We keep seeing the same tender from regional education authorities: a small hanging delta robot for technical colleges, with three arms and a tool that turns, for teaching sorting and picking. Plan on 100 a year. Students have to see how the drives work, so leave the mechanism open. It runs indoors and dry, in a fenced cell with a door switch. The colleges run acceptance tests, and they want to change worn parts on site with hand tools, using standard sizes they can buy anywhere.

It has to carry 0.5 kg, gripper included, at up to 20 m/s2, and cross the tray at 1 m/s. The tool face must cover a circle of 180 mm over a height of 60 mm, put things back within 0.5 mm, and turn half a turn either way from its middle position, each half turn in half a second. If the power goes, the arms must stay up with the load on. The grippers already exist: one M5 in the centre or four M3 on a 14 mm circle, with an 8 mm pilot and a 3 mm pin on the same circle.

The stands exist too. Each has two rows of five M6 threads at 30 mm pitch, the rows 210 mm apart, and five more at 30 mm pitch across the end, in line with the last pair. They hold the underside of the robot's base 435 mm over the table. The cell's lid is 700 mm over the table, and the robot with its arms at full stretch must stay within 450 x 450 mm in plan. Keep it under 18 kg so that it can be hung without a hoist. The control cabinet stands apart and supplies 48 V at up to 480 W, plus 24 V. All leads must unplug at the robot, and a motor plug must never fit a signal socket.

## Design

I start with what moves. The payload asks 0.5 x (9.8 + 20) = 15 N at the tool. I allow another 0.35 kg for platform, spindle, half the rods and whatever turns the tool. That makes about 0.85 kg, or 25 N in an upward start.

**Arms that cover the tray**

The shoulders sit 110 mm from the centre and 40 mm under a base plate, and the arms swing from 25 degrees above level to 80 below. With 275 mm forearms, an 80 mm upper arm gives only 55 mm of height over the 180 mm circle. A 100 mm arm gives 84 mm, and still about 73 mm over a 200 mm circle, so I take 100 and treat 200 mm as the working diameter.

Each forearm is a pair of rods 32 mm apart, which keeps the platform level. Open ball cups held by springs would swing further, but they shed a rod in a crash, and students will crash it. I use captive M4 ball links that swing 42 degrees; I estimate that the arms ask 37.3 at most. The rods are 10 x 8 mm carbon tube, 220 mm long and about 10 g each, where aluminium would be 17 g. They are bonded into turned sleeves in one jig, which sets the length.

**Torque at the shoulder**

With all 25 N on one arm's 0.1 m, the shoulder needs 2.5 N m. My estimate for the worst move is 2.6 N m, still to be tested. An 86 mm stepper holds 3.4 N m at rest and less once it turns, so driving the arm directly would leave little over. A plain planetary gearhead with 15 arcminutes of backlash loses 100 x 0.0044 = 0.44 mm at the elbow, nearly the whole placing tolerance. A preloaded toothed belt gears the motor down with less play, and students can see it work.

I choose HTD 5M with 14 and 40 teeth, a ratio of 2.86. Set to 2.1 N m, the motor gives 6 N m at the arm. One motor turn is then 126 degrees of arm, more than the 112 between its pressed buffers, so a single-turn magnetic encoder knows the arm's angle at power-up. Any ratio over 3.2 would lose that. Crossing at 1 m/s asks about 500 deg/s of an arm at the far edge. I rate the arm at 720 deg/s, which is 343 rpm at the motor.

The pulley's pitch radius is 11.1 mm, so the belt pulls 2.1 / 0.0111 = 190 N. With 140 N preload the strands carry 235 and 45 N. A 15 mm belt works at up to 270 N; a 9 mm one would be good for only 162. The two strands load the motor shaft with 280 N of its permitted 340.

The belt runs 51 mm from the arm's middle plane, outside a pair of 6202 bearings 11 mm apart. The nearer bearing sees 280 x 34 / 11 = 870 N from the belt, little beside the 3.7 kN that a 6202 bears at rest. Wheel and arm hub are keyed and also pressed on, so that reversing torque finds no play. Polyurethane sleeves on hardened pins stop the arm at both ends.

Each motor carries a 1 N m spring-applied brake, worth 2.86 N m at the arm. All the weight on one arm is 0.85 x 9.8 x 0.1 = 0.83 N m.

**Turning the tool from above**

A 57 mm motor on the platform would add 0.9 kg to the 0.85 already moving, and drag a cable across the joints. I put it on the plate over the centre and drive down through a telescope: universal joint, 6 mm ball spline, 12 mm carbon tube, universal joint. The platform stays level, so both joints bend equally, and with their yokes in phase the speed comes out even. At the top edge of the work the telescope leans atan(100 / 274) = 20 degrees. At odd arm angles I estimate 38.

A 36 mm drive stub brings the upper joint down to 23 mm above the plate's underside. Without it the joint would sit at 59 mm, and even at 30 degrees the shaft would pass 59 x tan 30 = 34 mm off centre, through the rim of a 60 mm hole.

The motor drives directly at 0.4 N m rated. A 0.5 kg load lying 40 mm off the axis is 0.0008 kg m2, so it starts at up to 500 rad/s2.

The price is in one corner. With all three arms high, the telescope closes on its own buffer before the arms reach theirs. That lies 18 mm above the working cylinder, and the controller must bar it with a ceiling 10 mm above that cylinder.

**Plate, pieces and processes**

The plate is 20 mm 6061-T6. It hangs by a flange with the stand's 15 holes, and a window in the flange lets one arm's elbow rise through it. The main motors stand on top and their belts pass through slots.

At 100 robots a year no mould or casting pattern is worth making. Plate, brackets, arms, platform and housings are milled from 6061-T6. The belt wheels are cut from toothed pulley bar, so nobody cuts teeth; their flanges are therefore separate rings, pressed on. Shoulder shafts and arm hubs are C45 steel. Motor brackets start as extruded angle, the caps over brake and encoder are printed in PA12, and the connector panel is laser-cut and bent.

The wiring lies on top of the plate, except at the home switches, whose leads come up through notches; none of it crosses a joint. Nine GX16 sockets have 4 pins for motors, 10 for shoulder encoders and brakes, 7 for the tool motor's encoder and 5 for the home switches and earth.

**Getting a belt on and off**

The shoulders are built on the bench, dowelled under the plate and screwed from above. The central motor and the motor brackets follow. Each belt is hung slack over its wheel and its loop pushed up through the plate. The motor then slides in end first, so its pulley has no flanges. A set screw in the plate lifts the motor in slots that allow 2.5 mm each way, and its four screws lock it. Panel, platform, telescope and rods come last. The central coupling is tightened through a slot in its mount, between two motors.

To change a belt, the motor's screws come out and it draws back 18 mm. The encoder's zero must then be set again at a gauge, which comes with each robot. The shoulder brackets have the holes for it, but the model doesn't have the gauge itself yet.

**Check against the brief**

- Working space: met, 200 mm across and about 73 high, where 180 and 60 are asked.
- 0.5 kg at 20 m/s2: to be tested; 6 N m stands against an estimated 2.6.
- 1 m/s across the tray: met on arm speed, 500 of 720 deg/s; motor torque at that speed is to be tested.
- Half a turn in half a second: met, 180 / 720 s at full speed and 0.025 s for starting and stopping, about 0.28 s.
- 0.5 mm: to be tested. One encoder step is 0.05 mm at the elbow.
- Arms stay up without power: met, 2.86 N m of brake against 0.83. The tool axis has no brake and can be turned by hand.
- Plan size: met, 388 mm along the flange and about 395 across with the arms level, of 450 each way.
- Under the lid: met, 435 + 20 + 67 + 72 = 594 mm of 700.
- Mass: met on an estimate of 15 kg, to be weighed.
- Supply: 48 V is met, and so is 24 V, which feeds brakes, home switches and all four encoders. The axes' peak mechanical power is about 236 W; motor losses are to be tested against the 480.
- Stand and gripper interfaces: met. The flange has 6.6 mm holes at 30 mm pitch, in rows 210 mm apart and across the end; the tool face has the M5, four M3 on a 14 mm circle, the 8 mm pilot and the 3 mm pin hole.
- Plugs: met, since all leads to the cabinet unplug at the nine sockets, and pin counts differ. The four motor plugs are alike, as are the three encoder plugs, so each socket needs a number marked on the panel, and its plug the same number on a sleeve. These marks aren't in the model yet.
- Open mechanism: met, and it makes the fence essential. The door switch cuts the 48 V through two contactors.
- Acceptance tests: open until the points marked here for testing or weighing have been measured on a first robot.
- Service with hand tools: met for belts, given the zeroing gauge, for rods as a matched set, and for the telescope as a whole. Missed for the shoulder bearings: they need a press, so a college swaps the whole shoulder unit, which no shop sells.
- Standard wearing parts: met for belts and bearings; missed for the ball links, which must be a wide-angle kind, and for the ball spline, which is ordered with a soft, drilled end. The main motors are also ordered with special shafts and threads. Before release the buyer must agree that we supply rod sets, telescopes, main motors and shoulder units as spares; otherwise all four must be redesigned for standard parts and hand tools. It would have to be worked out how common ball links can serve arms that ask 37.3 degrees, how a yoke holds on a plain hard spline shaft, how brake and encoder fit a stock motor, and how the shoulder comes apart by hand yet runs without play. The model doesn't have any such redesign yet.

One more limit: with all three arms at the lower end of their range, the bare tool face is only 6.6 mm above the table. With a gripper on, the table comes before the stops, so the controller needs a floor for each tool: it must keep the tool face above the table by the tool's length and 2 mm more. The model has neither this floor nor the telescope's ceiling yet.

design.py (build123d, millimetres) builds the pieces and their assembly, and ends with product, the parts list, where each made piece names the folder of its shop programs. Its other words: bodies: what moves as one, the first standing still; joins: how the copies of a body hold; joints: a tree, each at 0 in the pose drawn; stops: copies that meet at the end of a range; loops: pins that close a linkage; couples: gears, screws, belts and cables; followers: pushed along until they touch; cables: drawn only; order: each copy with the way it comes from, and how far; show: about six seconds of the product at work; stands: false if it is held, hung or bolted down; mounted: what a wall, door or bench holds; yearly: how many are made in a year; spec: the ratings, loads, sizes and flows of such a product; drives: what moves each axis; tools: tool points with their payload; tolerances: datums, sizes and fits that matter, by piece. Part 1 of 3:

FILE: design.py
"""Desktop delta picking robot: three belt-driven arms and a telescopic fourth axis.

The robot hangs from a stand by the flange of its base plate. Belts and arms are open, so it works inside a fenced cell.
In an arm's frame x points outward, y along the shoulder shaft toward the belt, z up from the plate's underside.
The plate's own frame is that of arm 3.
"""
import math

from build123d import *


# ---- Links
ARM_HEADINGS = (90, 210, 330)
SHOULDER_R, SHOULDER_DROP = 110, 40
ARM_L, FOREARM_L, PLATFORM_R, ROD_PITCH = 100, 275, 39, 32
ARM_POSE = 32  # degrees under the horizontal
ARM_RANGE = (-25, 80)
ELBOW_R = SHOULDER_R + ARM_L * math.cos(math.radians(ARM_POSE))
ELBOW_Z = -SHOULDER_DROP - ARM_L * math.sin(math.radians(ARM_POSE))
FOREARM_LEAN = math.degrees(math.asin((ELBOW_R - PLATFORM_R) / FOREARM_L))
PLATFORM_Z = ELBOW_Z - FOREARM_L * math.cos(math.radians(FOREARM_LEAN))

# ---- Threads and edges
PITCH = {2: 0.4, 3: 0.5, 4: 0.7, 5: 0.8, 6: 1.0}
CLEARANCE = {3: 3.4, 4: 4.5, 5: 5.5, 6: 6.6}
PLAIN_WASHER = {4: (9, 4.3, 0.8), 5: (10, 5.3, 1)}  # ISO 7089: outside, bore and thickness
CAP_HEAD = {2: (3.8, 1.5), 3: (5.5, 2.5), 4: (7, 3), 5: (8.5, 4), 6: (10, 5)}  # ISO 4762: head and key
LEAD_IN = 0.4
SLIP = 0.03  # off a shaft or spigot that is pushed in by hand
PILOT_PLAY = 0.1  # round a motor's pilot, a large spigot or a spacer
DOWEL_PRESS, DOWEL_PLAY = 0.02, 0.03  # a dowel's hole is reamed under size where it is pressed in, and over size where it locates
JOURNAL_PRESS = 0.005  # k5 under the inner rings, which turn against the load; the outer rings slip into their seats, so that the bearings keep their clearance
SHIM_T, SHIM_PLAY = 0.5, 0.2  # DIN 988 rings under each circlip, chosen in steps of 0.1 so that less than 0.1 of end float is left

# ---- Base plate
PLATE_T, PLATE_APOTHEM, PLATE_CORNER, CUTTER_R = 20, 137.5, 5, 5.5
FLANGE_ROOT, FLANGE_END, FLANGE_W = 107, 250, 236
WINDOW_X, WINDOW_W, WINDOW_R = (138, 225), 160, 8
NOTCH_Y, NOTCH_L = (-33, 7), 50  # over each arm, from the shoulder outward; the switch lead comes up here
BELT_SLOT_X, BELT_SLOT_Y = (73.5, 133), (41, 61)
CENTRE_HOLE, CABLE_HOLE = 60, 20
CABLE_HOLES = [(75, 0), (0, 75), (0, -75), (-52, 0)]
STAND_PITCH, STAND_FIRST, STAND_ROW = 30, 120, 105  # M6 screws into the stand
STAND_HOLES = [(STAND_FIRST + i * STAND_PITCH, s * STAND_ROW) for s in (-1, 1) for i in range(5)] + [(STAND_FIRST + 4 * STAND_PITCH, i * STAND_PITCH) for i in range(-2, 3)]
SHOULDER_CBORE, MOUNT_CBORE = (11, 6.5), (7.5, 4.5)  # diameter and depth
TAP_DEPTH = {3: 8, 4: 11, 5: 11, 6: 14}  # blind threads

# ---- Shoulder
BRACKET_Y, BRACKET_T, BRACKET_W, BRACKET_R, BRACKET_BLEND = 7, 28, 50, 32.5, 20
BRACKET_SCREWS, BRACKET_DOWELS = [(-16, 14), (16, 14)], [(-8, 6), (8, 22)]  # across and along the shaft
DOWEL_D, DOWEL_L, DOWEL_DEPTH = 4, 16, 7
INDEX_D, INDEX_DEPTH, INDEX_R, INDEX_ANGLES = 6, 6, 23.5, (-30, -135)  # holes for the zeroing gauge
HOSE_CLIP_HOLES, HOSE_CLIP_Y, HOSE_CLIP_THREAD = (13.5, 21), -17.5, 5  # spare M3 threads in the inner edge
BEARING_BORE, BEARING_OD, BEARING_W, BEARING_RING = 15, 35, 11, 21.4  # 6202-2RS, in pairs
BEARING_LIP, BEARING_LIP_D = 1.5, 30
CLIP_GROOVE, CLIP_SLOT, CLIP_T, SHIM_BORE = 37, 1.6, 1.5, 25  # DIN 472 35 x 1.5
BEARING_Y = BRACKET_Y + BRACKET_T - BEARING_LIP - 2 * BEARING_W
CLIP_Y = BEARING_Y - SHIM_T - CLIP_T
SHAFT_END_D, COLLAR_D, DRAW_GAP = 12, 21, 0.5  # the ends stop short, so that their screws draw the hubs up
END_PRESS = 0.02  # wheel and hub are pressed on, H6 on about p5: fit and clamped faces carry the reversing torque without play, 10 N m at the least
KEY_W, KEY_L, KEY_SEAT, KEY_RISE, KEY_INSET, KEY_PRESS = 4, 10, 2.5, 1.8, 0.8, 0.03  # DIN 6885 A 4 x 4, P9 in shaft, wheel and hub
WASHER_D, WASHER_T, END_THREAD = 21, 2.5, 12  # the M5 is tightened to 5 N m
HUB_D, HUB_FACE, HUB_NOSE_D = 22, -6, 19
LUG_Y, LUG_END = (1, 6.5), 29  # behind the arm, and as deep
LUG_DOWEL_X, LUG_SCREW_X, LUG_DOWEL_D, LUG_DOWEL_L = 15.5, 23.5, 3, 10
LUG_PILOT_D, LUG_PILOT_PLAY, LUG_PILOT_H, LUG_PILOT_SEAT = 6, 0.08, 2.5, 3.2
DOG_R, DOG_ANGLE, DOG_W, DOG_CORNER, DOG_ROOT = 21.3, -43, 6, 1, 2.2  # the cam trips the home switch at -18 degrees; from -22 to -33 its round land holds the lever 0.5 further in, short of its stop
SWITCH_AT, SWITCH_PITCH, SWITCH_T, SWITCH_THREAD = (14.5, -28.5), 9.5, 6.4, 7  # the play of its holes sets the lever by 0.3 each way; the arm would reach it at -31 degrees
STOP_PIN_D, BUFFER_D, BUFFER_GRIP = 6, 10, 0.2  # each stop is a polyurethane sleeve stretched over a hardened pin, which is bonded in and so leaves the bearing seat round; peak torque presses it in by 0.5 at most, a crash at full speed by 1.3, which is 3 degrees
LOW_STOP_AT, LOW_PIN_L, LOW_BUFFER_L = (-6.5, 26), 20, 10  # lug and arm meet it together, 1 degree under the range
STOP_R, STOP_PIN_L, BUFFER_L = 22.5, 30, 15  # the upper stop stands over the shaft on the belt's side, and reaches into a track in the wheel
TRACK_PLAY, TRACK_DEPTH, TRACK_SPARE, STOP_OVERRUN = 0.3, 9, 7, 0.5  # the track's round end meets it 0.5 degrees above the range; the other end stays free
TRACK_ENDS = (-90 - ARM_RANGE[1] - TRACK_SPARE, -90 - ARM_RANGE[0] + STOP_OVERRUN - math.degrees(TRACK_PLAY / STOP_R))
ARM_DEPTH, ARM_T, ARM_ROOT, ARM_EYE = 11, 8, 11.3, 13
ARM_HOLE, ARM_HOLE_FIRST, ARM_HOLE_PITCH, ARM_HOLES = 4.5, 45, 14, 4
PIN_D, PIN_HEAD, PIN_PRESS = 8, 10, 0.02  # a light press seat, 130 MPa round the eye

# ---- Belt drive, HTD 5M
BELT_PITCH, BELT_TEETH, BELT_W, BELT_Y = 5, 77, 15, 51  # it works at up to 270 N; the peak torque pulls 190 N, and leaves 45 of the 140 N preload in the slack strand
BELT_BACK, BELT_LAND = 1.17, 0.57
TOOTH_R, GROOVE_R, TOOTH_BLEND = 1.53, 1.56, 0.53  # ISO 13050 H5M: a round tooth 2.06 high in a round groove 2.09 deep, both blended into their lands
WHEEL_TEETH, PULLEY_TEETH = 40, 14
WHEEL_PITCH_R, PULLEY_PITCH_R = (n * BELT_PITCH / (2 * math.pi) for n in (WHEEL_TEETH, PULLEY_TEETH))
WHEEL_OD, WHEEL_W, WHEEL_RECESS_D, WHEEL_RECESS = 2 * (WHEEL_PITCH_R - BELT_LAND), 19, 22, 7.5
WHEEL_Y = BELT_Y - WHEEL_W / 2
RIM_D, RIM_BORE, RIM_T, RIM_PRESS = 66, 58, 1.5, 0.08  # the flanges are rings, since the wheel is cut from toothed pulley bar
PULLEY_HUB_D, PULLEY_HUB_L, PULLEY_FACE = 24, 7.5, 19  # no flanges: it slides end first into the belt, which the wheel guides
PULLEY_Y = BELT_Y - PULLEY_FACE / 2 - PULLEY_HUB_L

# ---- Main motor, NEMA 34
MOTOR_S, MOTOR_HOLES, MOTOR_PILOT, MOTOR_NOTCH = 86, 69.6, 73, 13
MOTOR_FLANGE, MOTOR_STACK, MOTOR_L, MOTOR_FLOOR, MOTOR_RECESS_D = 12, 49, 77, 63, 80
MOTOR_SHAFT, MOTOR_SHAFT_L, MOTOR_FLAT, MOTOR_TAIL, MOTOR_ROTOR = 12.7, 30, 1, 8, 48  # ordered with its flats, the magnet's seat, M5 in the flange and six M3 in the rear bell
MOTOR_R, MOTOR_Y = 88, 31
MOTOR_OUTLET = (12, 13, -52)  # width, height and place of the cable outlet


def centre_distance():
    """The distance of the two shafts at which the belt is taut."""
    c = BELT_TEETH * BELT_PITCH / 3
    for _ in range(20):
        a = math.asin((WHEEL_PITCH_R - PULLEY_PITCH_R) / c)
        c = (BELT_TEETH * BELT_PITCH - WHEEL_PITCH_R * (math.pi + 2 * a) - PULLEY_PITCH_R * (math.pi - 2 * a)) / (2 * math.cos(a))
    return c


BELT_C = centre_distance()
BELT_SPLAY = math.asin((WHEEL_PITCH_R - PULLEY_PITCH_R) / BELT_C)
BELT_RUN = BELT_C * math.cos(BELT_SPLAY)
BELT_HEADING = -math.acos((MOTOR_R - SHOULDER_R) / BELT_C)
MOTOR_Z = -SHOULDER_DROP - BELT_C * math.sin(BELT_HEADING)
BELT_PHASE = WHEEL_PITCH_R * (math.pi / 2 - BELT_SPLAY + BELT_HEADING - math.radians(ARM_POSE)) % BELT_PITCH
ROTOR_POSE = math.degrees(BELT_HEADING + math.pi / 2 - BELT_SPLAY - (BELT_PHASE - BELT_RUN) / PULLEY_PITCH_R) % (360 / PULLEY_TEETH)

# ---- Brake and encoder under the cap
BRAKE_D, BRAKE_L, BRAKE_PCD, BRAKE_DISC, BRAKE_HUB = 56, 25, 48, (2, 6), 14
BRAKE_DISC_D, BRAKE_SLEEVE = 39, 7
BRAKE_PILOT_D, BRAKE_PILOT_H = 26, 1.5  # on the rear bell: it centres the brake, and so the sensor within 0.2 of the magnet's axis
BRAKE_SCREW_ANGLE, STANDOFF_ANGLE, STANDOFF_L = 60, 0, 8
BOARD_D, BOARD_T, BOARD_HOLE = 57, 1.6, 3.2
MAGNET_D, MAGNET_T, MAGNET_SEAT, MAGNET_GAP = 6, 3, 2, 2.3  # gap to the board; the sensor is 1.1 high
BOARD_Z = BRAKE_L + STANDOFF_L
MAGNET_Z = BOARD_Z - MAGNET_GAP - MAGNET_T

# ---- Motor cap
CAP_D, CAP_L, CAP_WALL, CAP_EDGE = 67, 40, 2, 1
CAP_PCD, CAP_EAR_W, CAP_EAR_T, CAP_EAR_ANGLES = 73, 6.4, 3, (0, 90, 180)
CAP_GAP_W, CAP_GAP_L, CAP_OUTLET = 59, 13, 11  # open underneath: it vents the brake, and lifts off board and cable once drawn back by 25
CAP_OUTLET_Z, SIGNAL_CABLE_D = BOARD_Z - 3, 5
SADDLE_W, SADDLE_T, SADDLE_END, SADDLE_LIP = 6, 3, 40, 1.5  # a tongue at the outlet, to which the encoder's lead is tied, so that no pull reaches its plug
SADDLE_Z = CAP_OUTLET_Z + SIGNAL_CABLE_D / 2
TIE_AT, TIE_W, TIE_T, TIE_HEAD, TIE_GRIP = 36, 2.5, 1, (5, 4.7, 3.6), 0.3  # the tie bites so far into the sheath

# ---- Motor bracket and belt tensioner
ANGLE_T, FOOT_L, FOOT_CORNER = 11, 53, 8
FOOT_SCREWS = [(116, 75), (95, 75), (62, 62)]  # in the arm's frame
FOOT_DOWELS = [(52, 50), (105.5, 75)]  # they hold the motor's shaft parallel to the shoulder's
FOOT_WINDOW_X, FOOT_WINDOW_Y, FOOT_WINDOW_R = (-16, 38.5), (11.4, 30.5), 3.2
MOTOR_H, TAKE_UP = 61, 2.5  # the motor slides so far up and down in slots, 10 degrees off the belt's line; tolerances and preload ask for 1.4
TENSION_AT, TENSION_SCREW_L, TENSION_THREAD = (78, 25), 30, 14  # a set screw in the plate, turned from below, lifts the motor by its flange

# ---- Forearm
BALL_D, BALL_NECK, STUD_L, STUD_HEX, STUD_THREAD = 8, 3.2, 8.5, 6, 6  # M4 ball link
EYE_D, EYE_T, SHANK_D, LINK_L, LINK_THREAD = 12, 4, 6.5, 20, 6.5
EYE_MOUTH, BALL_TILT = 8.2, 42  # the eye's countersunk mouths let the neck swing so far; the arms ask 37.3 degrees at most, 40 with their buffers pressed in
SLEEVE_D, SLEEVE_L, SLEEVE_DEPTH = 13, 24, 17
SLEEVE_HOLE, SLEEVE_HOLE_FIRST, SLEEVE_HOLE_PITCH, SLEEVE_ROWS = 2.5, 3.5, 7.5, 6  # the glue keys into these
TUBE_D, TUBE_BORE, BOND = 10, 8, 0.1  # bore and glue gap
TUBE_FLOAT = 0.5  # at each end, so that the bonding jig sets the length
TUBE_START = LINK_L + SLEEVE_L - SLEEVE_DEPTH + TUBE_FLOAT
TUBE_L = FOREARM_L - 2 * TUBE_START
CROSS_L = ROD_PITCH - 2 * STUD_L

# ---- Platform; z = 0 is the plane of its balls
PLATFORM_T, PLATFORM_D, PLATFORM_WEB, PLATFORM_BAR, PLATFORM_BLEND = 8, 44, 7, 8, 3.2
PLATFORM_BORE, PLATFORM_CBORE, HOUSING_THREAD = 26, (6, 3.2), 6.5
HOUSING_S, HOUSING_T, HOUSING_CORNER, HOUSING_HEADING, HOUSING_SCREWS = 34, 10, 3, 30, 25
BOSS_D, BOSS_H, SPIGOT_H = 31, 12.5, 2
TOOL_D, TOOL_T, TOOL_Z = 20, 6, -29.5
TOOL_PCD, TOOL_THREAD, TOOL_SCREW_THREAD = 14, 9, 4.5  # four blind M3 round a central M5
TOOL_PILOT_D, TOOL_PILOT_DEPTH, TOOL_PIN_D, TOOL_PIN_DEPTH = 8, 2, 3, 5  # H7 both, after ISO 9409-1, whose smallest flange is too large: they centre and clock the tool
TOOL_FLATS, TOOL_FLATS_H = 17, 3  # a spanner holds the spindle while a tool is tightened
TOOL_BACK_D, TOOL_BACK_H = 18, 1.3  # closes the holes behind, inside the housing's lip
SPINDLE_D, SPINDLE_BEARING_OD, SPINDLE_BEARING_W, SPINDLE_RING = 8, 22, 7, 12.5  # 608-2RS, a pair
SPINDLE_JOURNAL = SPINDLE_D - 0.01  # about g6: the inner rings slip on, and the nut clamps them
SPINDLE_SEAT_Z, SPINDLE_LIP, SPINDLE_LIP_D, TOOL_RECESS_D = -21.5, 1.5, 19, 21
SPINDLE_GROOVE, SPINDLE_SLOT, SPINDLE_CLIP_T, SPINDLE_SHIM_BORE = 23, 1.1, 1, 16  # DIN 472 22 x 1
SPACER_D, SPACER_L, NUT_T, NUT_PITCH, RELIEF_D, RELIEF_W = 12, 2, 4, 0.75, 6.8, 1.5
SPACER_Z = SPINDLE_SEAT_Z + 2 * SPINDLE_BEARING_W
SPINDLE_GROOVE_Z = SPACER_Z + SHIM_T + SPINDLE_CLIP_T - SPINDLE_SLOT
STUB_Z = SPACER_Z + SPACER_L + NUT_T + 0.3

# ---- Axis 4
MOUNT_S, MOUNT_H, MOUNT_CORNER, MOUNT_SCREWS = 64, 67, 5, 53
MOUNT_ROOM, MOUNT_ROOF = 54, 10
KEYHOLE_W, KEYHOLE_Z = 7, (39, 56)  # a slot in the front, level with the coupling's screws
ACCESS_TURN = -90  # a like slot, so far round, looks out between motors 1 and 2: a straight driver reaches both screws with all motors in place
TURN_S, TURN_HOLES, TURN_PILOT, TURN_NOTCH = 56.4, 47.14, 38.1, 10  # NEMA 23
TURN_FLANGE, TURN_FRONT, TURN_STACK, TURN_L = 5, 16, 42, 72
TURN_SHAFT, TURN_SHAFT_L, TURN_FLAT, TURN_OUTLET = 6.35, 21, (0.5, 15), (20, 12, -50)
COUPLING_D, COUPLING_L, COUPLING_SLIT, COUPLING_SCREW_AT, COUPLING_SEAT = 20, 25, 1, 6.5, 3  # rigid, slit, with a clamp screw for each shaft
DRIVE_STUB_L = 36  # brings the upper joint down to the plate, so that the telescope clears the centre hole at every angle of the arms
YOKE_D, YOKE_L, YOKE_BORE, YOKE_DEPTH, YOKE_PIN = 11, 16, 6, 9.2, 11.5  # universal joint 11 x 32
YOKE_GAP, YOKE_FLOOR, YOKE_EAR, CROSS_PIN = 6.6, 6.2, 4.4, 2.5
SPRING_PIN_D, SPRING_PIN_L, SPRING_PIN_WALL, SPRING_PIN_SLOT = 2, 10, 0.4, 0.24  # ISO 8752, through each yoke and its shaft: it shears at 8 N m, and has no play
STUB_L, STUB_GAP = 9, 0.3  # every shaft end in a yoke; a shoulder stands off, so that the pin's holes line up
STUB_PIN = STUB_L - (YOKE_L - YOKE_PIN)  # from the shaft's end
COUPLING_Z = PLATE_T + MOUNT_H - TURN_SHAFT_L  # the drive stub butts on the motor's shaft here
UPPER_JOINT_Z = COUPLING_Z - DRIVE_STUB_L + STUB_L - YOKE_L
SPINDLE_TOP = STUB_Z + STUB_GAP + STUB_L
LOWER_JOINT_Z = PLATFORM_Z + SPINDLE_TOP - STUB_L + YOKE_L
SPLINE_D, SPLINE_L, SPLINE_NUT_D, SPLINE_NUT_L, SPLINE_GROOVE = 6, 200, 12, 21, 1.6  # ordered with its upper end soft and cross-drilled
NUT_SINK, SPLINE_BUFFER_L = 15, 5  # the sleeve's mouth passes over the upper yoke; with all three arms high, 18 above the working cylinder, the nut lands on a buffer
SPLINE_TOP = UPPER_JOINT_Z - YOKE_L + STUB_L
SLIDE_D, SLIDE_L, SLIDE_STEP, SLIDE_LOWER_D, SLIDE_SOCKET, SLIDE_BORE, SLIDE_TOP = 14, 45, 26, 13.7, 8, 10.4, -55
SEAM_D, SEAM_W = 13.3, 0.7  # the groove at the sleeve's step
FITTING_D, FITTING_L, FITTING_SOCKET, FITTING_EDGE = 13.7, 21, 19, 0.8
SOCKET_LEAD = 0.3  # at the thin mouths of sleeve and fitting
PIPE_D, PIPE_BORE = 12, 10
FITTING_END = -STUB_GAP - STUB_L
FITTING_Z = LOWER_JOINT_Z + YOKE_L + STUB_GAP
PIPE_Z = FITTING_Z + FITTING_L - FITTING_SOCKET
PIPE_L = SLIDE_TOP - SLIDE_L + SLIDE_SOCKET - PIPE_Z
GUIDE_D, GUIDE_L, GUIDE_SOCKET, GUIDE_SINK_D, VENT_D = 9.85, 6, 2, 6.8, 2.5  # with the telescope closed and its lower pin out, a key reaches the guide's screw through the vent

# ---- Connector panel and wiring
PANEL_AT, PANEL_HEADING = (66, 130), -21
PANEL_W, PANEL_H, PANEL_FOOT, PANEL_T, PANEL_BEND, PANEL_CORNER = 82, 115, 25, 3, 4, 4
PANEL_STEP = (-15, 36)  # cut away from here up and to the left, where the cap of motor 1 is drawn off
SOCKET_PITCH, SOCKET_ROW, SOCKET_D, SOCKET_FLATS, SOCKET_PLAY, SOCKET_BACK = 26, 22, 16, 15, 0.2, 14  # GX16; its flats keep it from turning
PANEL_SCREWS = [(s * SOCKET_PITCH / 2, -18) for s in (-1, 1)]
SOCKETS = [(i * SOCKET_PITCH, SOCKET_ROW + j * SOCKET_PITCH) for j in range(4) for i in (-1, 0, 1) if i >= 0 or j == 0]
LOOM_D, LOOM_BAND, LOOM_SCREW = 10, 1.2, 13  # nylon P-clip; it squeezes a motor's, an encoder's and a switch's lead together, which lie 11 across
LOOM_CLIPS = [((-40, -18), 180), ((52, 0), 225)]  # place and heading
LOOM_SEATS = {6: (2.3, 0), 5: (-2.8, 0), 3: (-0.5, 3.7)}  # where each lead lies in a clip, by its diameter
EARTH_AT = (108, 90)
CABLE_BEND, PLUG_R, PIN_CIRCLE = 3.2, 24, 7.6  # bend radius in diameters; the mouths of the encoder board's plugs; a socket's pins

UP = (Align.CENTER, Align.CENTER, Align.MIN)
DOWN = (Align.CENTER, Align.CENTER, Align.MAX)


def polar(radius, angle):
    return radius * math.cos(math.radians(angle)), radius * math.sin(math.radians(angle))


def turned(point, angle):
    """A point of the plane, turned about the origin."""
    c, s = polar(1, angle)
    return point[0] * c - point[1] * s, point[0] * s + point[1] * c


def square(pitch):
    return [(x * pitch / 2, y * pitch / 2) for x, y in ((1, 1), (-1, 1), (-1, -1), (1, -1))]


def three(diameter, first):
    return [polar(diameter / 2, first + 120 * i) for i in range(3)]


def on_each_arm(points):
    """Points of an arm's frame, three times over in the plate's frame."""
    return [turned(p, 120 * i) for i in range(3) for p in points]


def core(d):
    """The tap drill of a metric coarse thread."""
    return round(d - PITCH[d], 2)


def drilled_depth(d, thread):
    return thread + 3 * PITCH[d]


def tapped_hole(d, thread, depth=None):
    """A thread in a tap drill's hole, at the current locations."""
    CounterBoreHole(core(d) / 2, d / 2, thread, depth or drilled_depth(d, thread))


def lead_in(d):
    """The chamfer at the mouth of a bore, at the current locations."""
    Cone(d / 2 - 0.1, d / 2 + LEAD_IN, LEAD_IN + 0.1, align=DOWN, mode=Mode.SUBTRACT)


def half_section(*points):
    """The half section of a turned piece, from (diameter, z) corners."""
    with BuildSketch(Plane.XZ) as section:
        Polygon(*[(d / 2, z) for d, z in points], align=None)
    return section.sketch


def level(z):
    """A face that looks up, at that height."""
    return Plane.XY.offset(z)


def underside(z):
    """A face that looks down, at that height; its y runs against the piece's."""
    return Plane((0, 0, z), x_dir=(1, 0, 0), z_dir=(0, 0, -1))


SHOULDER_SCREWS = on_each_arm([(SHOULDER_R + x, BRACKET_Y + y) for x, y in BRACKET_SCREWS])
SHOULDER_DOWELS = on_each_arm([(SHOULDER_R + x, BRACKET_Y + y) for x, y in BRACKET_DOWELS])
WIRING_HOLES = [tuple(a + b for a, b in zip(at, turned(p, heading))) for at, heading, p in [(PANEL_AT, PANEL_HEADING, p) for p in PANEL_SCREWS] + [(*clip, (LOOM_SCREW, 0)) for clip in LOOM_CLIPS]] + [EARTH_AT]


# ======== Made pieces

def make_base_plate():
    corner = PLATE_APOTHEM / math.cos(math.radians(30))
    with BuildPart() as plate:
        with BuildSketch() as plan:
            Polygon((FLANGE_END, -FLANGE_W / 2), (FLANGE_END, FLANGE_W / 2), (FLANGE_ROOT, FLANGE_W / 2), *[polar(corner, a) for a in (90, 150, 210, 270)], (FLANGE_ROOT, -FLANGE_W / 2), align=None)
            fillet([v for v in plan.vertices() if abs(v.X - FLANGE_ROOT) > 1], PLATE_CORNER)
            fillet([v for v in plan.vertices() if abs(v.X - FLANGE_ROOT) < 1], 2 * CUTTER_R)
            with Locations((sum(WINDOW_X) / 2, 0)):
                RectangleRounded(WINDOW_X[1] - WINDOW_X[0], WINDOW_W, WINDOW_R, mode=Mode.SUBTRACT)
            with PolarLocations(0, 3):
                with Locations((SHOULDER_R, NOTCH_Y[0])):
                    RectangleRounded(NOTCH_L, NOTCH_Y[1] - NOTCH_Y[0], CUTTER_R, align=Align.MIN, mode=Mode.SUBTRACT)
                with Locations((BELT_SLOT_X[0], BELT_SLOT_Y[0])):
                    RectangleRounded(BELT_SLOT_X[1] - BELT_SLOT_X[0], BELT_SLOT_Y[1] - BELT_SLOT_Y[0], CUTTER_R, align=Align.MIN, mode=Mode.SUBTRACT)
            Circle(CENTRE_HOLE / 2, mode=Mode.SUBTRACT)
        extrude(amount=PLATE_T)
        with Locations(level(PLATE_T)):
            lead_in(CENTRE_HOLE)
            with Locations(*CABLE_HOLES):
                Hole(CABLE_HOLE / 2)
            with Locations(*STAND_HOLES):
                Hole(CLEARANCE[6] / 2)
            with Locations(*SHOULDER_SCREWS):
                CounterBoreHole(CLEARANCE[6] / 2, SHOULDER_CBORE[0] / 2, SHOULDER_CBORE[1])
            with Locations(*SHOULDER_DOWELS):
                Hole((DOWEL_D + DOWEL_PLAY) / 2)
            with Locations(*on_each_arm(FOOT_SCREWS[:2])):
                tapped_hole(5, TAP_DEPTH[5], PLATE_T)
            with Locations(*on_each_arm(FOOT_SCREWS[2:])):
                tapped_hole(5, TAP_DEPTH[5])
            with Locations(*on_each_arm(FOOT_DOWELS)):
                Hole((DOWEL_D - DOWEL_PRESS) / 2, DOWEL_DEPTH + 1)
                lead_in(DOWEL_D)
            with Locations(*on_each_arm([TENSION_AT])):
                Hole(5 / 2)
            with Locations(*WIRING_HOLES):
                tapped_hole(4, TAP_DEPTH[4])
        with Locations(underside(0)):
            lead_in(CENTRE_HOLE)
            with Locations(*square(MOUNT_SCREWS)):
                CounterBoreHole(CLEARANCE[4] / 2, MOUNT_CBORE[0] / 2, MOUNT_CBORE[1])
            with Locations(*[(x, -y) for x, y in SHOULDER_DOWELS]):
                lead_in(DOWEL_D)
            with Locations(*[(x, -y) for x, y in on_each_arm([TENSION_AT])]):
                Hole(CLEARANCE[5] / 2, PLATE_T - TENSION_THREAD)
    return plate.part


def make_shoulder_bracket():
    """The shaft runs along z from the arm's side; y points down."""
    with BuildPart() as bracket:
        with BuildSketch() as side:
            Circle(BRACKET_R)
            Rectangle(2 * BRACKET_R, SHOULDER_DROP, align=(Align.CENTER, Align.MAX))
            Rectangle(BRACKET_W, 2 * SHOULDER_DROP, mode=Mode.INTERSECT)
            fillet(side.vertices().group_by(Axis.X)[-1].sort_by(Axis.Y)[-1], BRACKET_BLEND)
        extrude(amount=BRACKET_T)
        with Locations(underside(0)):
            CounterBoreHole(BEARING_LIP_D / 2, BEARING_OD / 2, BRACKET_T - BEARING_LIP)
            lead_in(BEARING_OD)
            with Locations(*[polar(INDEX_R, -a) for a in INDEX_ANGLES]):
                Hole(INDEX_D / 2, INDEX_DEPTH)
            with Locations(*[(SWITCH_AT[0] + s * SWITCH_PITCH / 2, -SWITCH_AT[1]) for s in (-1, 1)]):
                tapped_hole(2, SWITCH_THREAD)
        for place, depth in ((underside(0) * Pos(LOW_STOP_AT[0], -LOW_STOP_AT[1]), LOW_PIN_L - LOW_BUFFER_L), (Pos(0, -STOP_R, BRACKET_T), STOP_PIN_L - BUFFER_L)):
            with Locations(place):
                Hole((STOP_PIN_D + DOWEL_PLAY) / 2, depth + 1)
                lead_in(STOP_PIN_D)
        with Locations((0, 0, CLIP_Y - BRACKET_Y)):
            Cylinder(CLIP_GROOVE / 2, CLIP_SLOT, align=UP, mode=Mode.SUBTRACT)
        with Locations(Plane.XZ.offset(SHOULDER_DROP)):
            with Locations(*BRACKET_SCREWS):
                tapped_hole(6, TAP_DEPTH[6])
            with Locations(*BRACKET_DOWELS):
                Hole((DOWEL_D - DOWEL_PRESS) / 2, DOWEL_DEPTH + 1)
                lead_in(DOWEL_D)
        with Locations(*[Plane((-BRACKET_W / 2, HOSE_CLIP_Y, z), z_dir=(-1, 0, 0)) for z in HOSE_CLIP_HOLES]):
            tapped_hole(3, HOSE_CLIP_THREAD)
    return bracket.part


SHAFT_Y, JOURNAL_D, HUB_SEAT_D = HUB_FACE + DRAW_GAP, BEARING_BORE + JOURNAL_PRESS, SHAFT_END_D + END_PRESS
SHAFT_SEAT, SHAFT_COLLAR, SHAFT_WHEEL = (y - SHAFT_Y for y in (BEARING_Y + DRAW_GAP, BEARING_Y + 2 * BEARING_W, WHEEL_Y))
SHAFT_L = SHAFT_WHEEL + WHEEL_W - WHEEL_RECESS - DRAW_GAP
KEYS = (KEY_INSET + KEY_L / 2, SHAFT_L - KEY_INSET - KEY_L / 2)
SHAFT_PROFILE = [(HUB_SEAT_D - 2 * LEAD_IN, 0), (HUB_SEAT_D, LEAD_IN), (HUB_SEAT_D, SHAFT_SEAT), (JOURNAL_D - 2 * LEAD_IN, SHAFT_SEAT), (JOURNAL_D, SHAFT_SEAT + LEAD_IN), (JOURNAL_D, SHAFT_COLLAR),
                 (COLLAR_D, SHAFT_COLLAR), (COLLAR_D, SHAFT_WHEEL), (HUB_SEAT_D, SHAFT_WHEEL), (HUB_SEAT_D, SHAFT_L - LEAD_IN), (HUB_SEAT_D - 2 * LEAD_IN, SHAFT_L)]


def make_shoulder_shaft():
    with BuildPart() as shaft:
        revolve(half_section((0, 0), *SHAFT_PROFILE, (0, SHAFT_L)), Axis.Z)
        with BuildSketch(Plane.YZ.offset(SHAFT_END_D / 2 - KEY_SEAT)):
            with Locations((0, KEYS[0] - KEY_L / 2), (0, KEYS[1] + KEY_L / 2)):
                SlotOverall(2 * KEY_L, KEY_W - KEY_PRESS, rotation=90)
        extrude(amount=KEY_SEAT, mode=Mode.SUBTRACT)
        with Locations(level(SHAFT_L), underside(0)):
            tapped_hole(5, END_THREAD)
    return shaft.part


def keyed_bore():
    with BuildSketch() as bore:
        Circle(SHAFT_END_D / 2)
        Rectangle(SHAFT_END_D / 2 + KEY_RISE, KEY_W - KEY_PRESS, align=(Align.MIN, Align.CENTER))
    return bore.sketch


WHEEL_PROFILE = [(RIM_BORE + RIM_PRESS - 0.6, 0), (RIM_BORE + RIM_PRESS, 0.3), (RIM_BORE + RIM_PRESS, RIM_T)]  # one flange's seat; the other mirrors it


def htd_outline(place, teeth, radius):
    """A closed row of round HTD teeth or grooves; place(s, h) is the point s along the pitch line and h outside it."""
    blend = [(radius + TOOTH_BLEND * (1 - x), TOOTH_BLEND * (1 - y)) for x, y in (polar(1, a) for a in (0, 45, 90))]
    tooth = [*[(-s, depth) for s, depth in blend[::-1]], (0, TOOTH_BLEND + radius), *blend]
    rows = [[place(k * BELT_PITCH + s, -BELT_LAND - depth) for s, depth in tooth] for k in range(teeth)]
    arcs = [Edge.make_three_point_arc(*row[i:i + 3]) for row in rows for i in (0, 2, 4)]
    lands = [Edge.make_line(row[-1], after[0]) for row, after in zip(rows, rows[1:] + rows[:1])]
    return Face(Wire(arcs + lands))


def pulley_section(teeth):
    pitch_r = teeth * BELT_PITCH / (2 * math.pi)
    return htd_outline(lambda s, h: polar(pitch_r + h, math.degrees(s / pitch_r)), teeth, GROOVE_R)


def make_belt_wheel():
    with BuildPart() as wheel:
        revolve(half_section((0, 0), *WHEEL_PROFILE, *[(d, WHEEL_W - z) for d, z in WHEEL_PROFILE[::-1]], (0, WHEEL_W)), Axis.Z)
        with BuildSketch(level(RIM_T)):
            add(pulley_section(WHEEL_TEETH))
        extrude(amount=WHEEL_W - 2 * RIM_T)
        extrude(keyed_bore(), amount=WHEEL_W, mode=Mode.SUBTRACT)
        with BuildSketch():
            with BuildLine() as track:
                CenterArc((0, 0), STOP_R, TRACK_ENDS[0], TRACK_ENDS[1] - TRACK_ENDS[0])
            SlotArc(track.edge(), BUFFER_D + 2 * TRACK_PLAY)
        extrude(amount=TRACK_DEPTH, mode=Mode.SUBTRACT)
        with Locations(level(WHEEL_W)):
            Hole(WHEEL_RECESS_D / 2, WHEEL_RECESS)
            lead_in(WHEEL_RECESS_D)
        with Locations(underside(0)):
            lead_in(SHAFT_END_D)
    return wheel.part


def ring(outside, bore, length):
    with BuildPart() as body:
        Cylinder(outside / 2, length, align=UP)
        Hole(bore / 2)
    return body.part


def make_wheel_flange():
    return ring(RIM_D, RIM_BORE, RIM_T)


def make_end_washer():
    return ring(WASHER_D, CLEARANCE[5], WASHER_T)


def make_arm_hub():
    """z runs along the shaft from the arm's middle plane; the lug points along x."""
    with BuildPart() as hub:
        with BuildSketch(level(LUG_Y[0])) as web:
            Rectangle(2 * DOG_R, DOG_W, rotation=DOG_ANGLE, align=(Align.MIN, Align.CENTER))
            Circle(DOG_R, mode=Mode.INTERSECT)
            fillet([v for v in web.vertices() if math.hypot(v.X, v.Y) > HUB_D / 2], DOG_CORNER)
            Circle(HUB_D / 2)
            Rectangle(LUG_END, ARM_DEPTH, align=(Align.MIN, Align.CENTER))
            fillet(web.vertices().group_by(Axis.X)[-1], 1)
            fillet([v for v in web.vertices() if math.hypot(v.X, v.Y) < HUB_D / 2 + 1 and v.X > 0], DOG_ROOT)
        extrude(amount=LUG_Y[1] - LUG_Y[0])
        with Locations((0, 0, HUB_FACE)):
            Cylinder(HUB_D / 2, LUG_Y[0] - HUB_FACE, align=UP)
        with Locations((0, 0, LUG_Y[1])):
            Cylinder(HUB_NOSE_D / 2, BEARING_Y - LUG_Y[1], align=UP)
        with Locations((LUG_SCREW_X, 0, LUG_Y[0])):
            Cylinder((LUG_PILOT_D - LUG_PILOT_PLAY) / 2, LUG_PILOT_H, align=DOWN)
        extrude(keyed_bore(), amount=BEARING_Y, both=True, mode=Mode.SUBTRACT)
        with Locations(level(BEARING_Y)):
            lead_in(SHAFT_END_D)
        with Locations(underside(LUG_Y[0])):
            with Locations((LUG_DOWEL_X, 0)):
                Hole((LUG_DOWEL_D - DOWEL_PRESS) / 2)
                lead_in(LUG_DOWEL_D)
            with Locations((LUG_SCREW_X, 0)):
                Hole(4 / 2)
    return hub.part


ARM_STEP = LUG_END + 0.3


def make_upper_arm():
    """The origin lies on the shoulder's axis, the elbow on x."""
    with BuildPart() as arm:
        with BuildSketch() as side:
            with Locations((ARM_ROOT, 0)):
                Rectangle(ARM_L - ARM_ROOT, ARM_DEPTH, align=(Align.MIN, Align.CENTER))
            with Locations((ARM_L, 0)):
                Circle(ARM_EYE / 2)
            fillet([v for v in side.vertices() if ARM_ROOT < v.X < ARM_L], CUTTER_R)
        extrude(amount=ARM_T / 2, both=True)
        with Locations((0, 0, LUG_Y[0])):
            Box(ARM_STEP, ARM_EYE, ARM_T, align=(Align.MIN, Align.CENTER, Align.MIN), mode=Mode.SUBTRACT)
        with Locations(*[(ARM_HOLE_FIRST + i * ARM_HOLE_PITCH, 0) for i in range(ARM_HOLES)]):
            Hole(ARM_HOLE / 2)
        with Locations((LUG_SCREW_X, 0, LUG_Y[0])):
            CounterBoreHole(CLEARANCE[4] / 2, LUG_PILOT_D / 2, LUG_PILOT_SEAT)
            lead_in(LUG_PILOT_D)
        with Locations((LUG_DOWEL_X, 0, LUG_Y[0])):
            Hole((LUG_DOWEL_D + DOWEL_PLAY) / 2)
            lead_in(LUG_DOWEL_D)
        with Locations((ARM_L, 0, ARM_T / 2)):
            Hole(PIN_D / 2)
            lead_in(PIN_D)
    return arm.part


PIN_PROFILE = [(PIN_D + PIN_PRESS - 2 * LEAD_IN, -CROSS_L / 2), (PIN_D + PIN_PRESS, LEAD_IN - CROSS_L / 2), (PIN_D + PIN_PRESS, ARM_T / 2), (PIN_HEAD, ARM_T / 2), (PIN_HEAD, CROSS_L / 2)]


def make_elbow_pin():
    with BuildPart() as pin:
        revolve(half_section((0, -CROSS_L / 2), *PIN_PROFILE, (0, CROSS_L / 2)), Axis.Z)
        Hole(4 / 2)
    return pin.part


SLEEVE_HOLES = [(360 / SLEEVE_ROWS * i, SLEEVE_L - SLEEVE_HOLE_FIRST - SLEEVE_HOLE_PITCH * (j + i % 2 / 2)) for i in range(SLEEVE_ROWS) for j in range(2)]  # angle and height


def make_tube_sleeve():
    """The ball link screws in at z = 0, the tube comes from above."""
    with BuildPart() as sleeve:
        Cylinder(SLEEVE_D / 2, SLEEVE_L, align=UP)
        chamfer(sleeve.edges().filter_by(GeomType.CIRCLE), LEAD_IN)
        with Locations(level(SLEEVE_L)):
            CounterBoreHole(4 / 2, (TUBE_D + BOND) / 2, SLEEVE_DEPTH)
            lead_in(TUBE_D + BOND)
        with Locations(*[Plane((*polar(SLEEVE_D / 2, a), z), z_dir=(*polar(1, a), 0)) for a, z in SLEEVE_HOLES]):
            Hole(SLEEVE_HOLE / 2, 3)
    return sleeve.part


HOUSING_HOLES = [turned(p, HOUSING_HEADING) for p in square(HOUSING_SCREWS)]


def make_platform():
    with BuildPart() as platform:
        with BuildSketch() as plan:
            Circle(PLATFORM_D / 2)
            with PolarLocations(PLATFORM_R, 3, start_angle=ARM_HEADINGS[0]):
                Rectangle(PLATFORM_R, PLATFORM_WEB, align=(Align.MAX, Align.CENTER))
                Rectangle(PLATFORM_BAR, CROSS_L)
            roots = (PLATFORM_D / 2, math.hypot(PLATFORM_R - PLATFORM_BAR / 2, PLATFORM_WEB / 2))
            fillet([v for v in plan.vertices() if any(abs(math.hypot(v.X, v.Y) - r) < 0.01 for r in roots)], PLATFORM_BLEND)
        extrude(amount=PLATFORM_T / 2, both=True)
        Hole(PLATFORM_BORE / 2)
        with Locations(underside(-PLATFORM_T / 2)):
            lead_in(PLATFORM_BORE)
        with Locations(level(PLATFORM_T / 2)):
            with Locations(*HOUSING_HOLES):
                CounterBoreHole(CLEARANCE[3] / 2, PLATFORM_CBORE[0] / 2, PLATFORM_CBORE[1])
        with Locations(*[Rot(0, 0, a) * Pos(PLATFORM_R, 0) * Rot(90, 0, 0) for a in ARM_HEADINGS]):
            Cylinder(4 / 2, CROSS_L, mode=Mode.SUBTRACT)
    return platform.part


HOUSING_TOP = -PLATFORM_T / 2
HOUSING_END = HOUSING_TOP - HOUSING_T - BOSS_H


def make_spindle_housing():
    with BuildPart() as housing:
        with Locations((0, 0, HOUSING_TOP)):
            Box(HOUSING_S, HOUSING_S, HOUSING_T, align=DOWN)
            chamfer(housing.edges().filter_by(Axis.Z), HOUSING_CORNER)
            Cylinder((PLATFORM_BORE - 2 * SLIP) / 2, SPIGOT_H, align=UP)
            Cylinder(BOSS_D / 2, HOUSING_T + BOSS_H, align=DOWN)
        with Locations(level(HOUSING_TOP + SPIGOT_H)):
            CounterBoreHole(SPINDLE_LIP_D / 2, SPINDLE_BEARING_OD / 2, HOUSING_TOP + SPIGOT_H - SPINDLE_SEAT_Z)
            lead_in(SPINDLE_BEARING_OD)
        with Locations((0, 0, SPINDLE_GROOVE_Z)):
            Cylinder(SPINDLE_GROOVE / 2, SPINDLE_SLOT, align=UP, mode=Mode.SUBTRACT)
        with Locations((0, 0, SPINDLE_SEAT_Z - SPINDLE_LIP)):
            Cylinder(TOOL_RECESS_D / 2, BOSS_H, align=DOWN, mode=Mode.SUBTRACT)
        with Locations(*[(x, y, HOUSING_TOP) for x, y in square(HOUSING_SCREWS)]):
            tapped_hole(3, HOUSING_THREAD)
    return housing.part


def pin_hole(z):
    """Drills across along y, for a yoke's spring pin."""
    with Locations(Plane.XZ * Pos(0, z)):
        Hole(SPRING_PIN_D / 2)


RELIEF_Z = SPACER_Z + SPACER_L - RELIEF_W
SPINDLE_PROFILE = [(TOOL_D - 2, TOOL_Z), (TOOL_D, TOOL_Z + 1), (TOOL_D, TOOL_Z + TOOL_T), (TOOL_BACK_D, TOOL_Z + TOOL_T), (TOOL_BACK_D, TOOL_Z + TOOL_T + TOOL_BACK_H), (SPACER_D - 2, TOOL_Z + TOOL_T + TOOL_BACK_H),
                   (SPACER_D - 2, SPINDLE_SEAT_Z), (SPINDLE_JOURNAL, SPINDLE_SEAT_Z), (SPINDLE_JOURNAL, RELIEF_Z),
                   (RELIEF_D, RELIEF_Z), (RELIEF_D, RELIEF_Z + RELIEF_W), (SPINDLE_D, RELIEF_Z + RELIEF_W), (SPINDLE_D, STUB_Z - 0.5), (SPINDLE_D - 1, STUB_Z),
                   (YOKE_BORE - SLIP, STUB_Z), (YOKE_BORE - SLIP, SPINDLE_TOP - LEAD_IN), (YOKE_BORE - SLIP - 2 * LEAD_IN, SPINDLE_TOP)]
TOOL_SCREWS = [polar(TOOL_PCD / 2, 45 + 90 * i) for i in range(4)]


def make_tool_spindle():
    with BuildPart() as spindle:
        revolve(half_section((0, TOOL_Z), *SPINDLE_PROFILE, (0, SPINDLE_TOP)), Axis.Z)
        pin_hole(SPINDLE_TOP - STUB_PIN)
        with Locations(underside(TOOL_Z)):
            tapped_hole(5, TOOL_THREAD)
            Hole(TOOL_PILOT_D / 2, TOOL_PILOT_DEPTH)
            lead_in(TOOL_PILOT_D)
            with Locations(*TOOL_SCREWS):
                tapped_hole(3, TOOL_SCREW_THREAD)
            with Locations((TOOL_PCD / 2, 0)):
                Hole(TOOL_PIN_D / 2, TOOL_PIN_DEPTH)
            with GridLocations(0, TOOL_FLATS + TOOL_D, 1, 2):
                Box(TOOL_D, TOOL_D, TOOL_FLATS_H, align=DOWN, mode=Mode.SUBTRACT)
    return spindle.part


def make_spindle_spacer():
    return ring(SPACER_D, SPINDLE_D + PILOT_PLAY, SPACER_L)


def socket_profile(d, mouth, floor):
    """A socket into which a piece of that diameter is bonded, from its mouth inward."""
    return [(d + BOND + 2 * SOCKET_LEAD, mouth), (d + BOND, mouth + math.copysign(SOCKET_LEAD, floor - mouth)), (d + BOND, floor)]


NUT_SEAT = [*socket_profile(SPLINE_NUT_D, 0, -NUT_SINK - SPLINE_NUT_L), (SLIDE_BORE, -NUT_SINK - SPLINE_NUT_L)]
PIPE_SEAT = [*socket_profile(PIPE_D, -SLIDE_L, SLIDE_SOCKET - SLIDE_L), (SLIDE_BORE, SLIDE_SOCKET - SLIDE_L)]


def make_slide_sleeve():
    """The spline nut is bonded in from the top, z = 0, the tube from below."""
    with BuildPart() as sleeve:
        seam = [(SEAM_D, -SLIDE_STEP), (SEAM_D, -SLIDE_STEP - SEAM_W), (SLIDE_LOWER_D, -SLIDE_STEP - SEAM_W)]
        revolve(half_section((SLIDE_D, 0), (SLIDE_D, -SLIDE_STEP), *seam, (SLIDE_LOWER_D, -SLIDE_L), *PIPE_SEAT, *NUT_SEAT[::-1]), Axis.Z)
    return sleeve.part


FITTING_SEAT = socket_profile(PIPE_D, FITTING_L, FITTING_L - FITTING_SOCKET)
FITTING_PROFILE = [(YOKE_BORE - SLIP - 2 * LEAD_IN, FITTING_END), (YOKE_BORE - SLIP, FITTING_END + LEAD_IN), (YOKE_BORE - SLIP, 0), (FITTING_D - 2 * FITTING_EDGE, 0), (FITTING_D, FITTING_EDGE), (FITTING_D, FITTING_L)]


def make_tube_fitting():
    with BuildPart() as fitting:
        revolve(half_section((0, FITTING_END), *FITTING_PROFILE, *FITTING_SEAT, (0, FITTING_L - FITTING_SOCKET)), Axis.Z)
        Hole(VENT_D / 2)  # the tube breathes through the stub, past the pin
        pin_hole(FITTING_END + STUB_PIN)
    return fitting.part


def make_drive_stub():
    """The upper joint is pinned on at z = 0, the coupling clamps the other end."""
    with BuildPart() as stub:
        Cylinder(YOKE_BORE / 2, DRIVE_STUB_L, align=UP)
        chamfer(stub.edges().filter_by(GeomType.CIRCLE), LEAD_IN)
        pin_hole(STUB_PIN)
    return stub.part


def make_rod_guide():
    with BuildPart() as guide:
        Cylinder(GUIDE_D / 2, GUIDE_L, align=UP)
        chamfer(guide.edges().filter_by(GeomType.CIRCLE), LEAD_IN)
        with Locations(level(GUIDE_L)):
            Hole(SPLINE_D / 2, GUIDE_SOCKET)
        with Locations(underside(0)):
            CounterSinkHole(CLEARANCE[3] / 2, GUIDE_SINK_D / 2, counter_sink_angle=90)
    return guide.part


FOOT_HOLES, FOOT_DOWEL_HOLES = ([(x - MOTOR_R, y - MOTOR_Y) for x, y in places] for places in (FOOT_SCREWS, FOOT_DOWELS))

def make_motor_bracket():
    """An angle: the motor lies against y = 0, the foot stands on z = 0."""
    with BuildPart() as bracket:
        with BuildSketch() as foot:
            Rectangle(MOTOR_S, FOOT_L, align=(Align.CENTER, Align.MIN))
            fillet(foot.vertices().group_by(Axis.Y)[-1], FOOT_CORNER)
            with Locations((FOOT_WINDOW_X[0], FOOT_WINDOW_Y[0])):
                RectangleRounded(FOOT_WINDOW_X[1] - FOOT_WINDOW_X[0], FOOT_WINDOW_Y[1] - FOOT_WINDOW_Y[0], FOOT_WINDOW_R, align=Align.MIN, mode=Mode.SUBTRACT)
        extrude(amount=ANGLE_T)
        with Locations(*[(x, y, 0) for x, y in FOOT_HOLES]):
            Hole(CLEARANCE[5] / 2)
        with Locations(*[underside(0) * Pos(x, -y) for x, y in FOOT_DOWEL_HOLES]):
            Hole((DOWEL_D + DOWEL_PLAY) / 2)
            lead_in(DOWEL_D)
        Box(MOTOR_S, ANGLE_T, MOTOR_H + MOTOR_S / 2, align=(Align.CENTER, Align.MIN, Align.MIN))
        with BuildSketch(Plane.XZ):
            with Locations((0, MOTOR_H)):
                SlotCenterToCenter(2 * TAKE_UP, MOTOR_PILOT + PILOT_PLAY, rotation=90)
                with Locations(*square(MOTOR_HOLES)):
                    SlotCenterToCenter(2 * TAKE_UP, CLEARANCE[5], rotation=90)
        extrude(amount=-ANGLE_T, mode=Mode.SUBTRACT)
        chamfer(bracket.faces().sort_by(Axis.Y)[0].inner_wires().sort_by(SortBy.LENGTH)[-1].edges(), LEAD_IN)
    return bracket.part


def make_turn_motor_mount():
    with BuildPart() as mount:
        Box(MOUNT_S, MOUNT_S, MOUNT_H, align=UP)
        chamfer(mount.edges().filter_by(Axis.Z), MOUNT_CORNER)
        Cylinder((CENTRE_HOLE - PILOT_PLAY) / 2, SPIGOT_H, align=DOWN)
        with Locations(underside(-SPIGOT_H)):
            CounterBoreHole((TURN_PILOT + PILOT_PLAY) / 2, MOUNT_ROOM / 2, SPIGOT_H + MOUNT_H - MOUNT_ROOF)
        with Locations(*[underside(0) * Pos(p) for p in square(MOUNT_SCREWS)]):
            tapped_hole(4, TAP_DEPTH[4])
        with Locations(level(MOUNT_H)):
            lead_in(TURN_PILOT + PILOT_PLAY)
            with Locations(*square(TURN_HOLES)):
                tapped_hole(4, MOUNT_ROOF)
        with BuildSketch(Plane.XZ, Plane.XZ.rotated((0, 0, ACCESS_TURN))):
            with Locations((0, sum(KEYHOLE_Z) / 2)):
                SlotCenterToCenter(KEYHOLE_Z[1] - KEYHOLE_Z[0], KEYHOLE_W, rotation=90)
        extrude(amount=MOUNT_S, mode=Mode.SUBTRACT)
    return mount.part


CAP_SCREWS = [polar(CAP_PCD / 2, a) for a in CAP_EAR_ANGLES]


def make_motor_cap():
    with BuildPart() as cap:
        Cylinder(CAP_D / 2, CAP_L, align=UP)
        fillet(cap.edges().sort_by(Axis.Z)[-1], CAP_EDGE)
        with BuildSketch():
            with Locations(*[Rot(0, 0, a) * Pos(CAP_PCD / 2 - CAP_EAR_W / 2, 0) for a in CAP_EAR_ANGLES]):
                SlotCenterToCenter(CAP_EAR_W, CAP_EAR_W)
        extrude(amount=CAP_EAR_T)
        Cylinder(CAP_D / 2 - CAP_WALL, CAP_L - CAP_WALL, align=UP, mode=Mode.SUBTRACT)
        with Locations(*CAP_SCREWS):
            Hole(CLEARANCE[3] / 2)
        with BuildSketch(Plane.XZ):
            RectangleRounded(CAP_GAP_W, 2 * CAP_GAP_L, 2)
            Rectangle(CAP_OUTLET, 2 * SADDLE_Z)
        extrude(amount=CAP_D, mode=Mode.SUBTRACT)
        with Locations((0, CAP_WALL - CAP_D / 2, SADDLE_Z)):
            Box(SADDLE_W, SADDLE_END + CAP_WALL - CAP_D / 2, SADDLE_T, align=(Align.CENTER, Align.MAX, Align.MIN))
        with Locations((0, -SADDLE_END, SADDLE_Z)):
            Box(SADDLE_W + 2 * SADDLE_LIP, SADDLE_LIP, SADDLE_T, align=(Align.CENTER, Align.MIN, Align.MIN))
    return cap.part


BOARD_HOLES = three(BRAKE_PCD, STANDOFF_ANGLE)


def make_encoder_board():
    with BuildPart() as board:
        Cylinder(BOARD_D / 2, BOARD_T, align=UP)
        with Locations(*BOARD_HOLES):
            Hole(BOARD_HOLE / 2)
    return board.part


def socket_section(play):
    with BuildSketch() as section:
        Circle((SOCKET_D + play) / 2)
        Rectangle(SOCKET_FLATS + play, 2 * SOCKET_D, mode=Mode.INTERSECT)
    return section.sketch


def make_connector_panel():
    """The face looks along +y, the foot lies behind it."""
    with BuildPart() as panel:
        with BuildSketch(Plane.YZ) as section:
            Polygon((0, 0), (0, PANEL_H), (-PANEL_T, PANEL_H), (-PANEL_T, PANEL_T), (-PANEL_FOOT, PANEL_T), (-PANEL_FOOT, 0), align=None)
            fillet(section.vertices().sort_by_distance((-PANEL_T, PANEL_T, 0))[0], PANEL_BEND)
            fillet(section.vertices().sort_by_distance((0, 0, 0))[0], PANEL_BEND + PANEL_T)
        extrude(amount=PANEL_W / 2, both=True)
        with Locations((PANEL_STEP[0], 0, PANEL_STEP[1])):
            Box(PANEL_W, PANEL_FOOT, PANEL_H, align=(Align.MAX, Align.CENTER, Align.MIN), mode=Mode.SUBTRACT)
        fillet(panel.edges().filter_by(Axis.Y).filter_by_position(Axis.Z, PANEL_STEP[1] - 1, PANEL_H + 1) + panel.edges().filter_by(Axis.Z).group_by(Axis.Y)[0], PANEL_CORNER)
        with BuildSketch(Plane.XZ):
            with Locations(*SOCKETS):
                add(socket_section(SOCKET_PLAY))
        extrude(amount=PANEL_T, mode=Mode.SUBTRACT)
        with Locations(*PANEL_SCREWS):
            Hole(CLEARANCE[4] / 2)
    return panel.part


# ======== Bought pieces

def make_cap_screw(d, length):
    head, key = CAP_HEAD[d]
    with BuildPart() as screw:
        revolve(half_section((0, -length), (0.8 * d, -length), (d, 0.1 * d - length), (d, 0), (head, 0), (head, 0.9 * d), (head - 0.2 * d, d), (0, d)), Axis.Z)
        with BuildSketch(level(d)):
            RegularPolygon(key / 2, 6, major_radius=False)
        extrude(amount=-0.55 * d, mode=Mode.SUBTRACT)
    return screw.part


def make_set_screw(d, length):
    with BuildPart() as screw:
        Cylinder(d / 2, length, align=DOWN)
        chamfer(screw.edges().sort_by(Axis.Z)[0], 0.12 * d)
        with BuildSketch():
            RegularPolygon(d / 4, 6, major_radius=False)
        extrude(amount=-0.4 * length, mode=Mode.SUBTRACT)
    return screw.part


def make_guide_screw():
    with BuildPart() as screw:
        revolve(half_section((0, -10), (2.4, -10), (3, -9.7), (3, -1.86), (6.72, 0), (0, 0)), Axis.Z)
        with BuildSketch():
            RegularPolygon(2 / 2, 6, major_radius=False)
        extrude(amount=-1.3, mode=Mode.SUBTRACT)
    return screw.part


def make_dowel(d, length):
    with BuildPart() as dowel:
        Cylinder(d / 2, length, align=UP)
        chamfer(dowel.edges().filter_by(GeomType.CIRCLE), 0.1 * d)
    return dowel.part


def hexagon(flats, bore, length):
    with BuildPart() as nut:
        with BuildSketch():
            RegularPolygon(flats / 2, 6, major_radius=False)
            Circle(bore / 2, mode=Mode.SUBTRACT)
        extrude(amount=length)
    return nut.part


def make_outer_ring(outside, inner_ring, width):
    """A ball bearing's outer ring with its two seals."""
    seal = (2 * outside + inner_ring) / 3
    with BuildPart() as race:
        revolve(half_section((inner_ring + 0.2, 0.3), (seal, 0.3), (seal, 0), (outside, 0), (outside, width), (seal, width), (seal, width - 0.3), (inner_ring + 0.2, width - 0.3)), Axis.Z)
    return race.part


def make_circlip(groove, thickness, lug, back, hole, gap):
    outer = groove / 2
    reach, across = outer - lug + hole, gap / 2 + hole
    turn = math.asin(across / reach)
    with BuildPart() as clip:
        with BuildSketch():
            Circle(outer + back)
            with Locations((0, -0.2 * back)):
                Circle(outer - 0.8 * back, mode=Mode.SUBTRACT)
            with Locations(Rot(0, 0, math.degrees(turn)) * Pos(-gap / 4, -outer)):
                Rectangle(2 * hole + gap / 2, 2 * lug)
            mirror(about=Plane.YZ)
            Circle(outer, mode=Mode.INTERSECT)
            Rectangle(gap, 2 * outer, align=(Align.CENTER, Align.MAX), mode=Mode.SUBTRACT)
            with Locations(*[(side * across, -reach * math.cos(turn)) for side in (-1, 1)]):
                Circle(hole / 2, mode=Mode.SUBTRACT)
        extrude(amount=thickness)
    return clip.part


def make_key():
    with BuildPart() as key:
        with BuildSketch():
            SlotOverall(KEY_L, KEY_W)
        extrude(amount=KEY_W)
    return key.part


def belt_point(s, h):
    """The point s along the pitch line, from where the belt leaves the wheel, and h outside it."""
    a, r1, r2 = BELT_SPLAY, WHEEL_PITCH_R, PULLEY_PITCH_R
    s %= BELT_TEETH * BELT_PITCH
    if s < BELT_RUN:
        return (r1 + h) * math.sin(a) + s * math.cos(a), (r1 + h) * math.cos(a) - s * math.sin(a)
    s -= BELT_RUN
    if s < r2 * (math.pi - 2 * a):
        t = math.pi / 2 - a - s / r2
        return BELT_C + (r2 + h) * math.cos(t), (r2 + h) * math.sin(t)
    s -= r2 * (math.pi - 2 * a)
    if s < BELT_RUN:
        return BELT_C + (r2 + h) * math.sin(a) - s * math.cos(a), -(r2 + h) * math.cos(a) - s * math.sin(a)
    t = a - math.pi / 2 - (s - BELT_RUN) / r1
    return (r1 + h) * math.cos(t), (r1 + h) * math.sin(t)


def make_belt():
    """The wheel turns about the origin, the motor's pulley lies on x."""
    (x1, y1), (x2, y2) = belt_point(0, BELT_BACK), belt_point(BELT_RUN, BELT_BACK)
    with BuildPart() as belt:
        with BuildSketch():
            with BuildLine():
                Line((x1, y1), (x2, y2))
                ThreePointArc((x2, y2), (BELT_C + PULLEY_PITCH_R + BELT_BACK, 0), (x2, -y2))
                Line((x2, -y2), (x1, -y1))
                ThreePointArc((x1, -y1), (-WHEEL_PITCH_R - BELT_BACK, 0), (x1, y1))
            make_face()
            add(htd_outline(lambda s, h: belt_point(BELT_PHASE - s, h), BELT_TEETH, TOOTH_R), mode=Mode.SUBTRACT)
        extrude(amount=BELT_W / 2, both=True)
    return belt.part


def make_motor_pulley():
    with BuildPart() as pulley:
        Cylinder(PULLEY_HUB_D / 2, PULLEY_HUB_L, align=UP)
        with BuildSketch(level(PULLEY_HUB_L)):
            add(pulley_section(PULLEY_TEETH))
        extrude(amount=PULLEY_FACE)
        Hole(MOTOR_SHAFT / 2 + 0.01)
        with Locations(*[Rot(0, 0, a) * Pos(0, 0, PULLEY_HUB_L / 2) * Rot(0, 90, 0) for a in (0, 90)]):
            Cylinder(4 / 2, PULLEY_HUB_D, align=UP, mode=Mode.SUBTRACT)
    return pulley.part


def stepper_section(side, notch, z):
    """A stepper's body, with its corners cut away for the screws."""
    with BuildSketch(level(z)) as section:
        Rectangle(side, side - 2 * notch)
        Rectangle(side - 2 * notch, side)
        chamfer([v for v in section.vertices() if max(abs(v.X), abs(v.Y)) > side / 2 - 0.01], 0.8)
    return section.sketch


def stepper_flange(side, holes, hole, thickness):
    with BuildSketch(level(-thickness)) as flange:
        RectangleRounded(side, side, 3)
        with Locations(*square(holes)):
            Circle(hole / 2, mode=Mode.SUBTRACT)
    return flange.sketch


MOTOR_REAR = MOTOR_FLANGE + MOTOR_STACK
BEARING_BOSS = 8  # the rear bell reaches so far into the stack
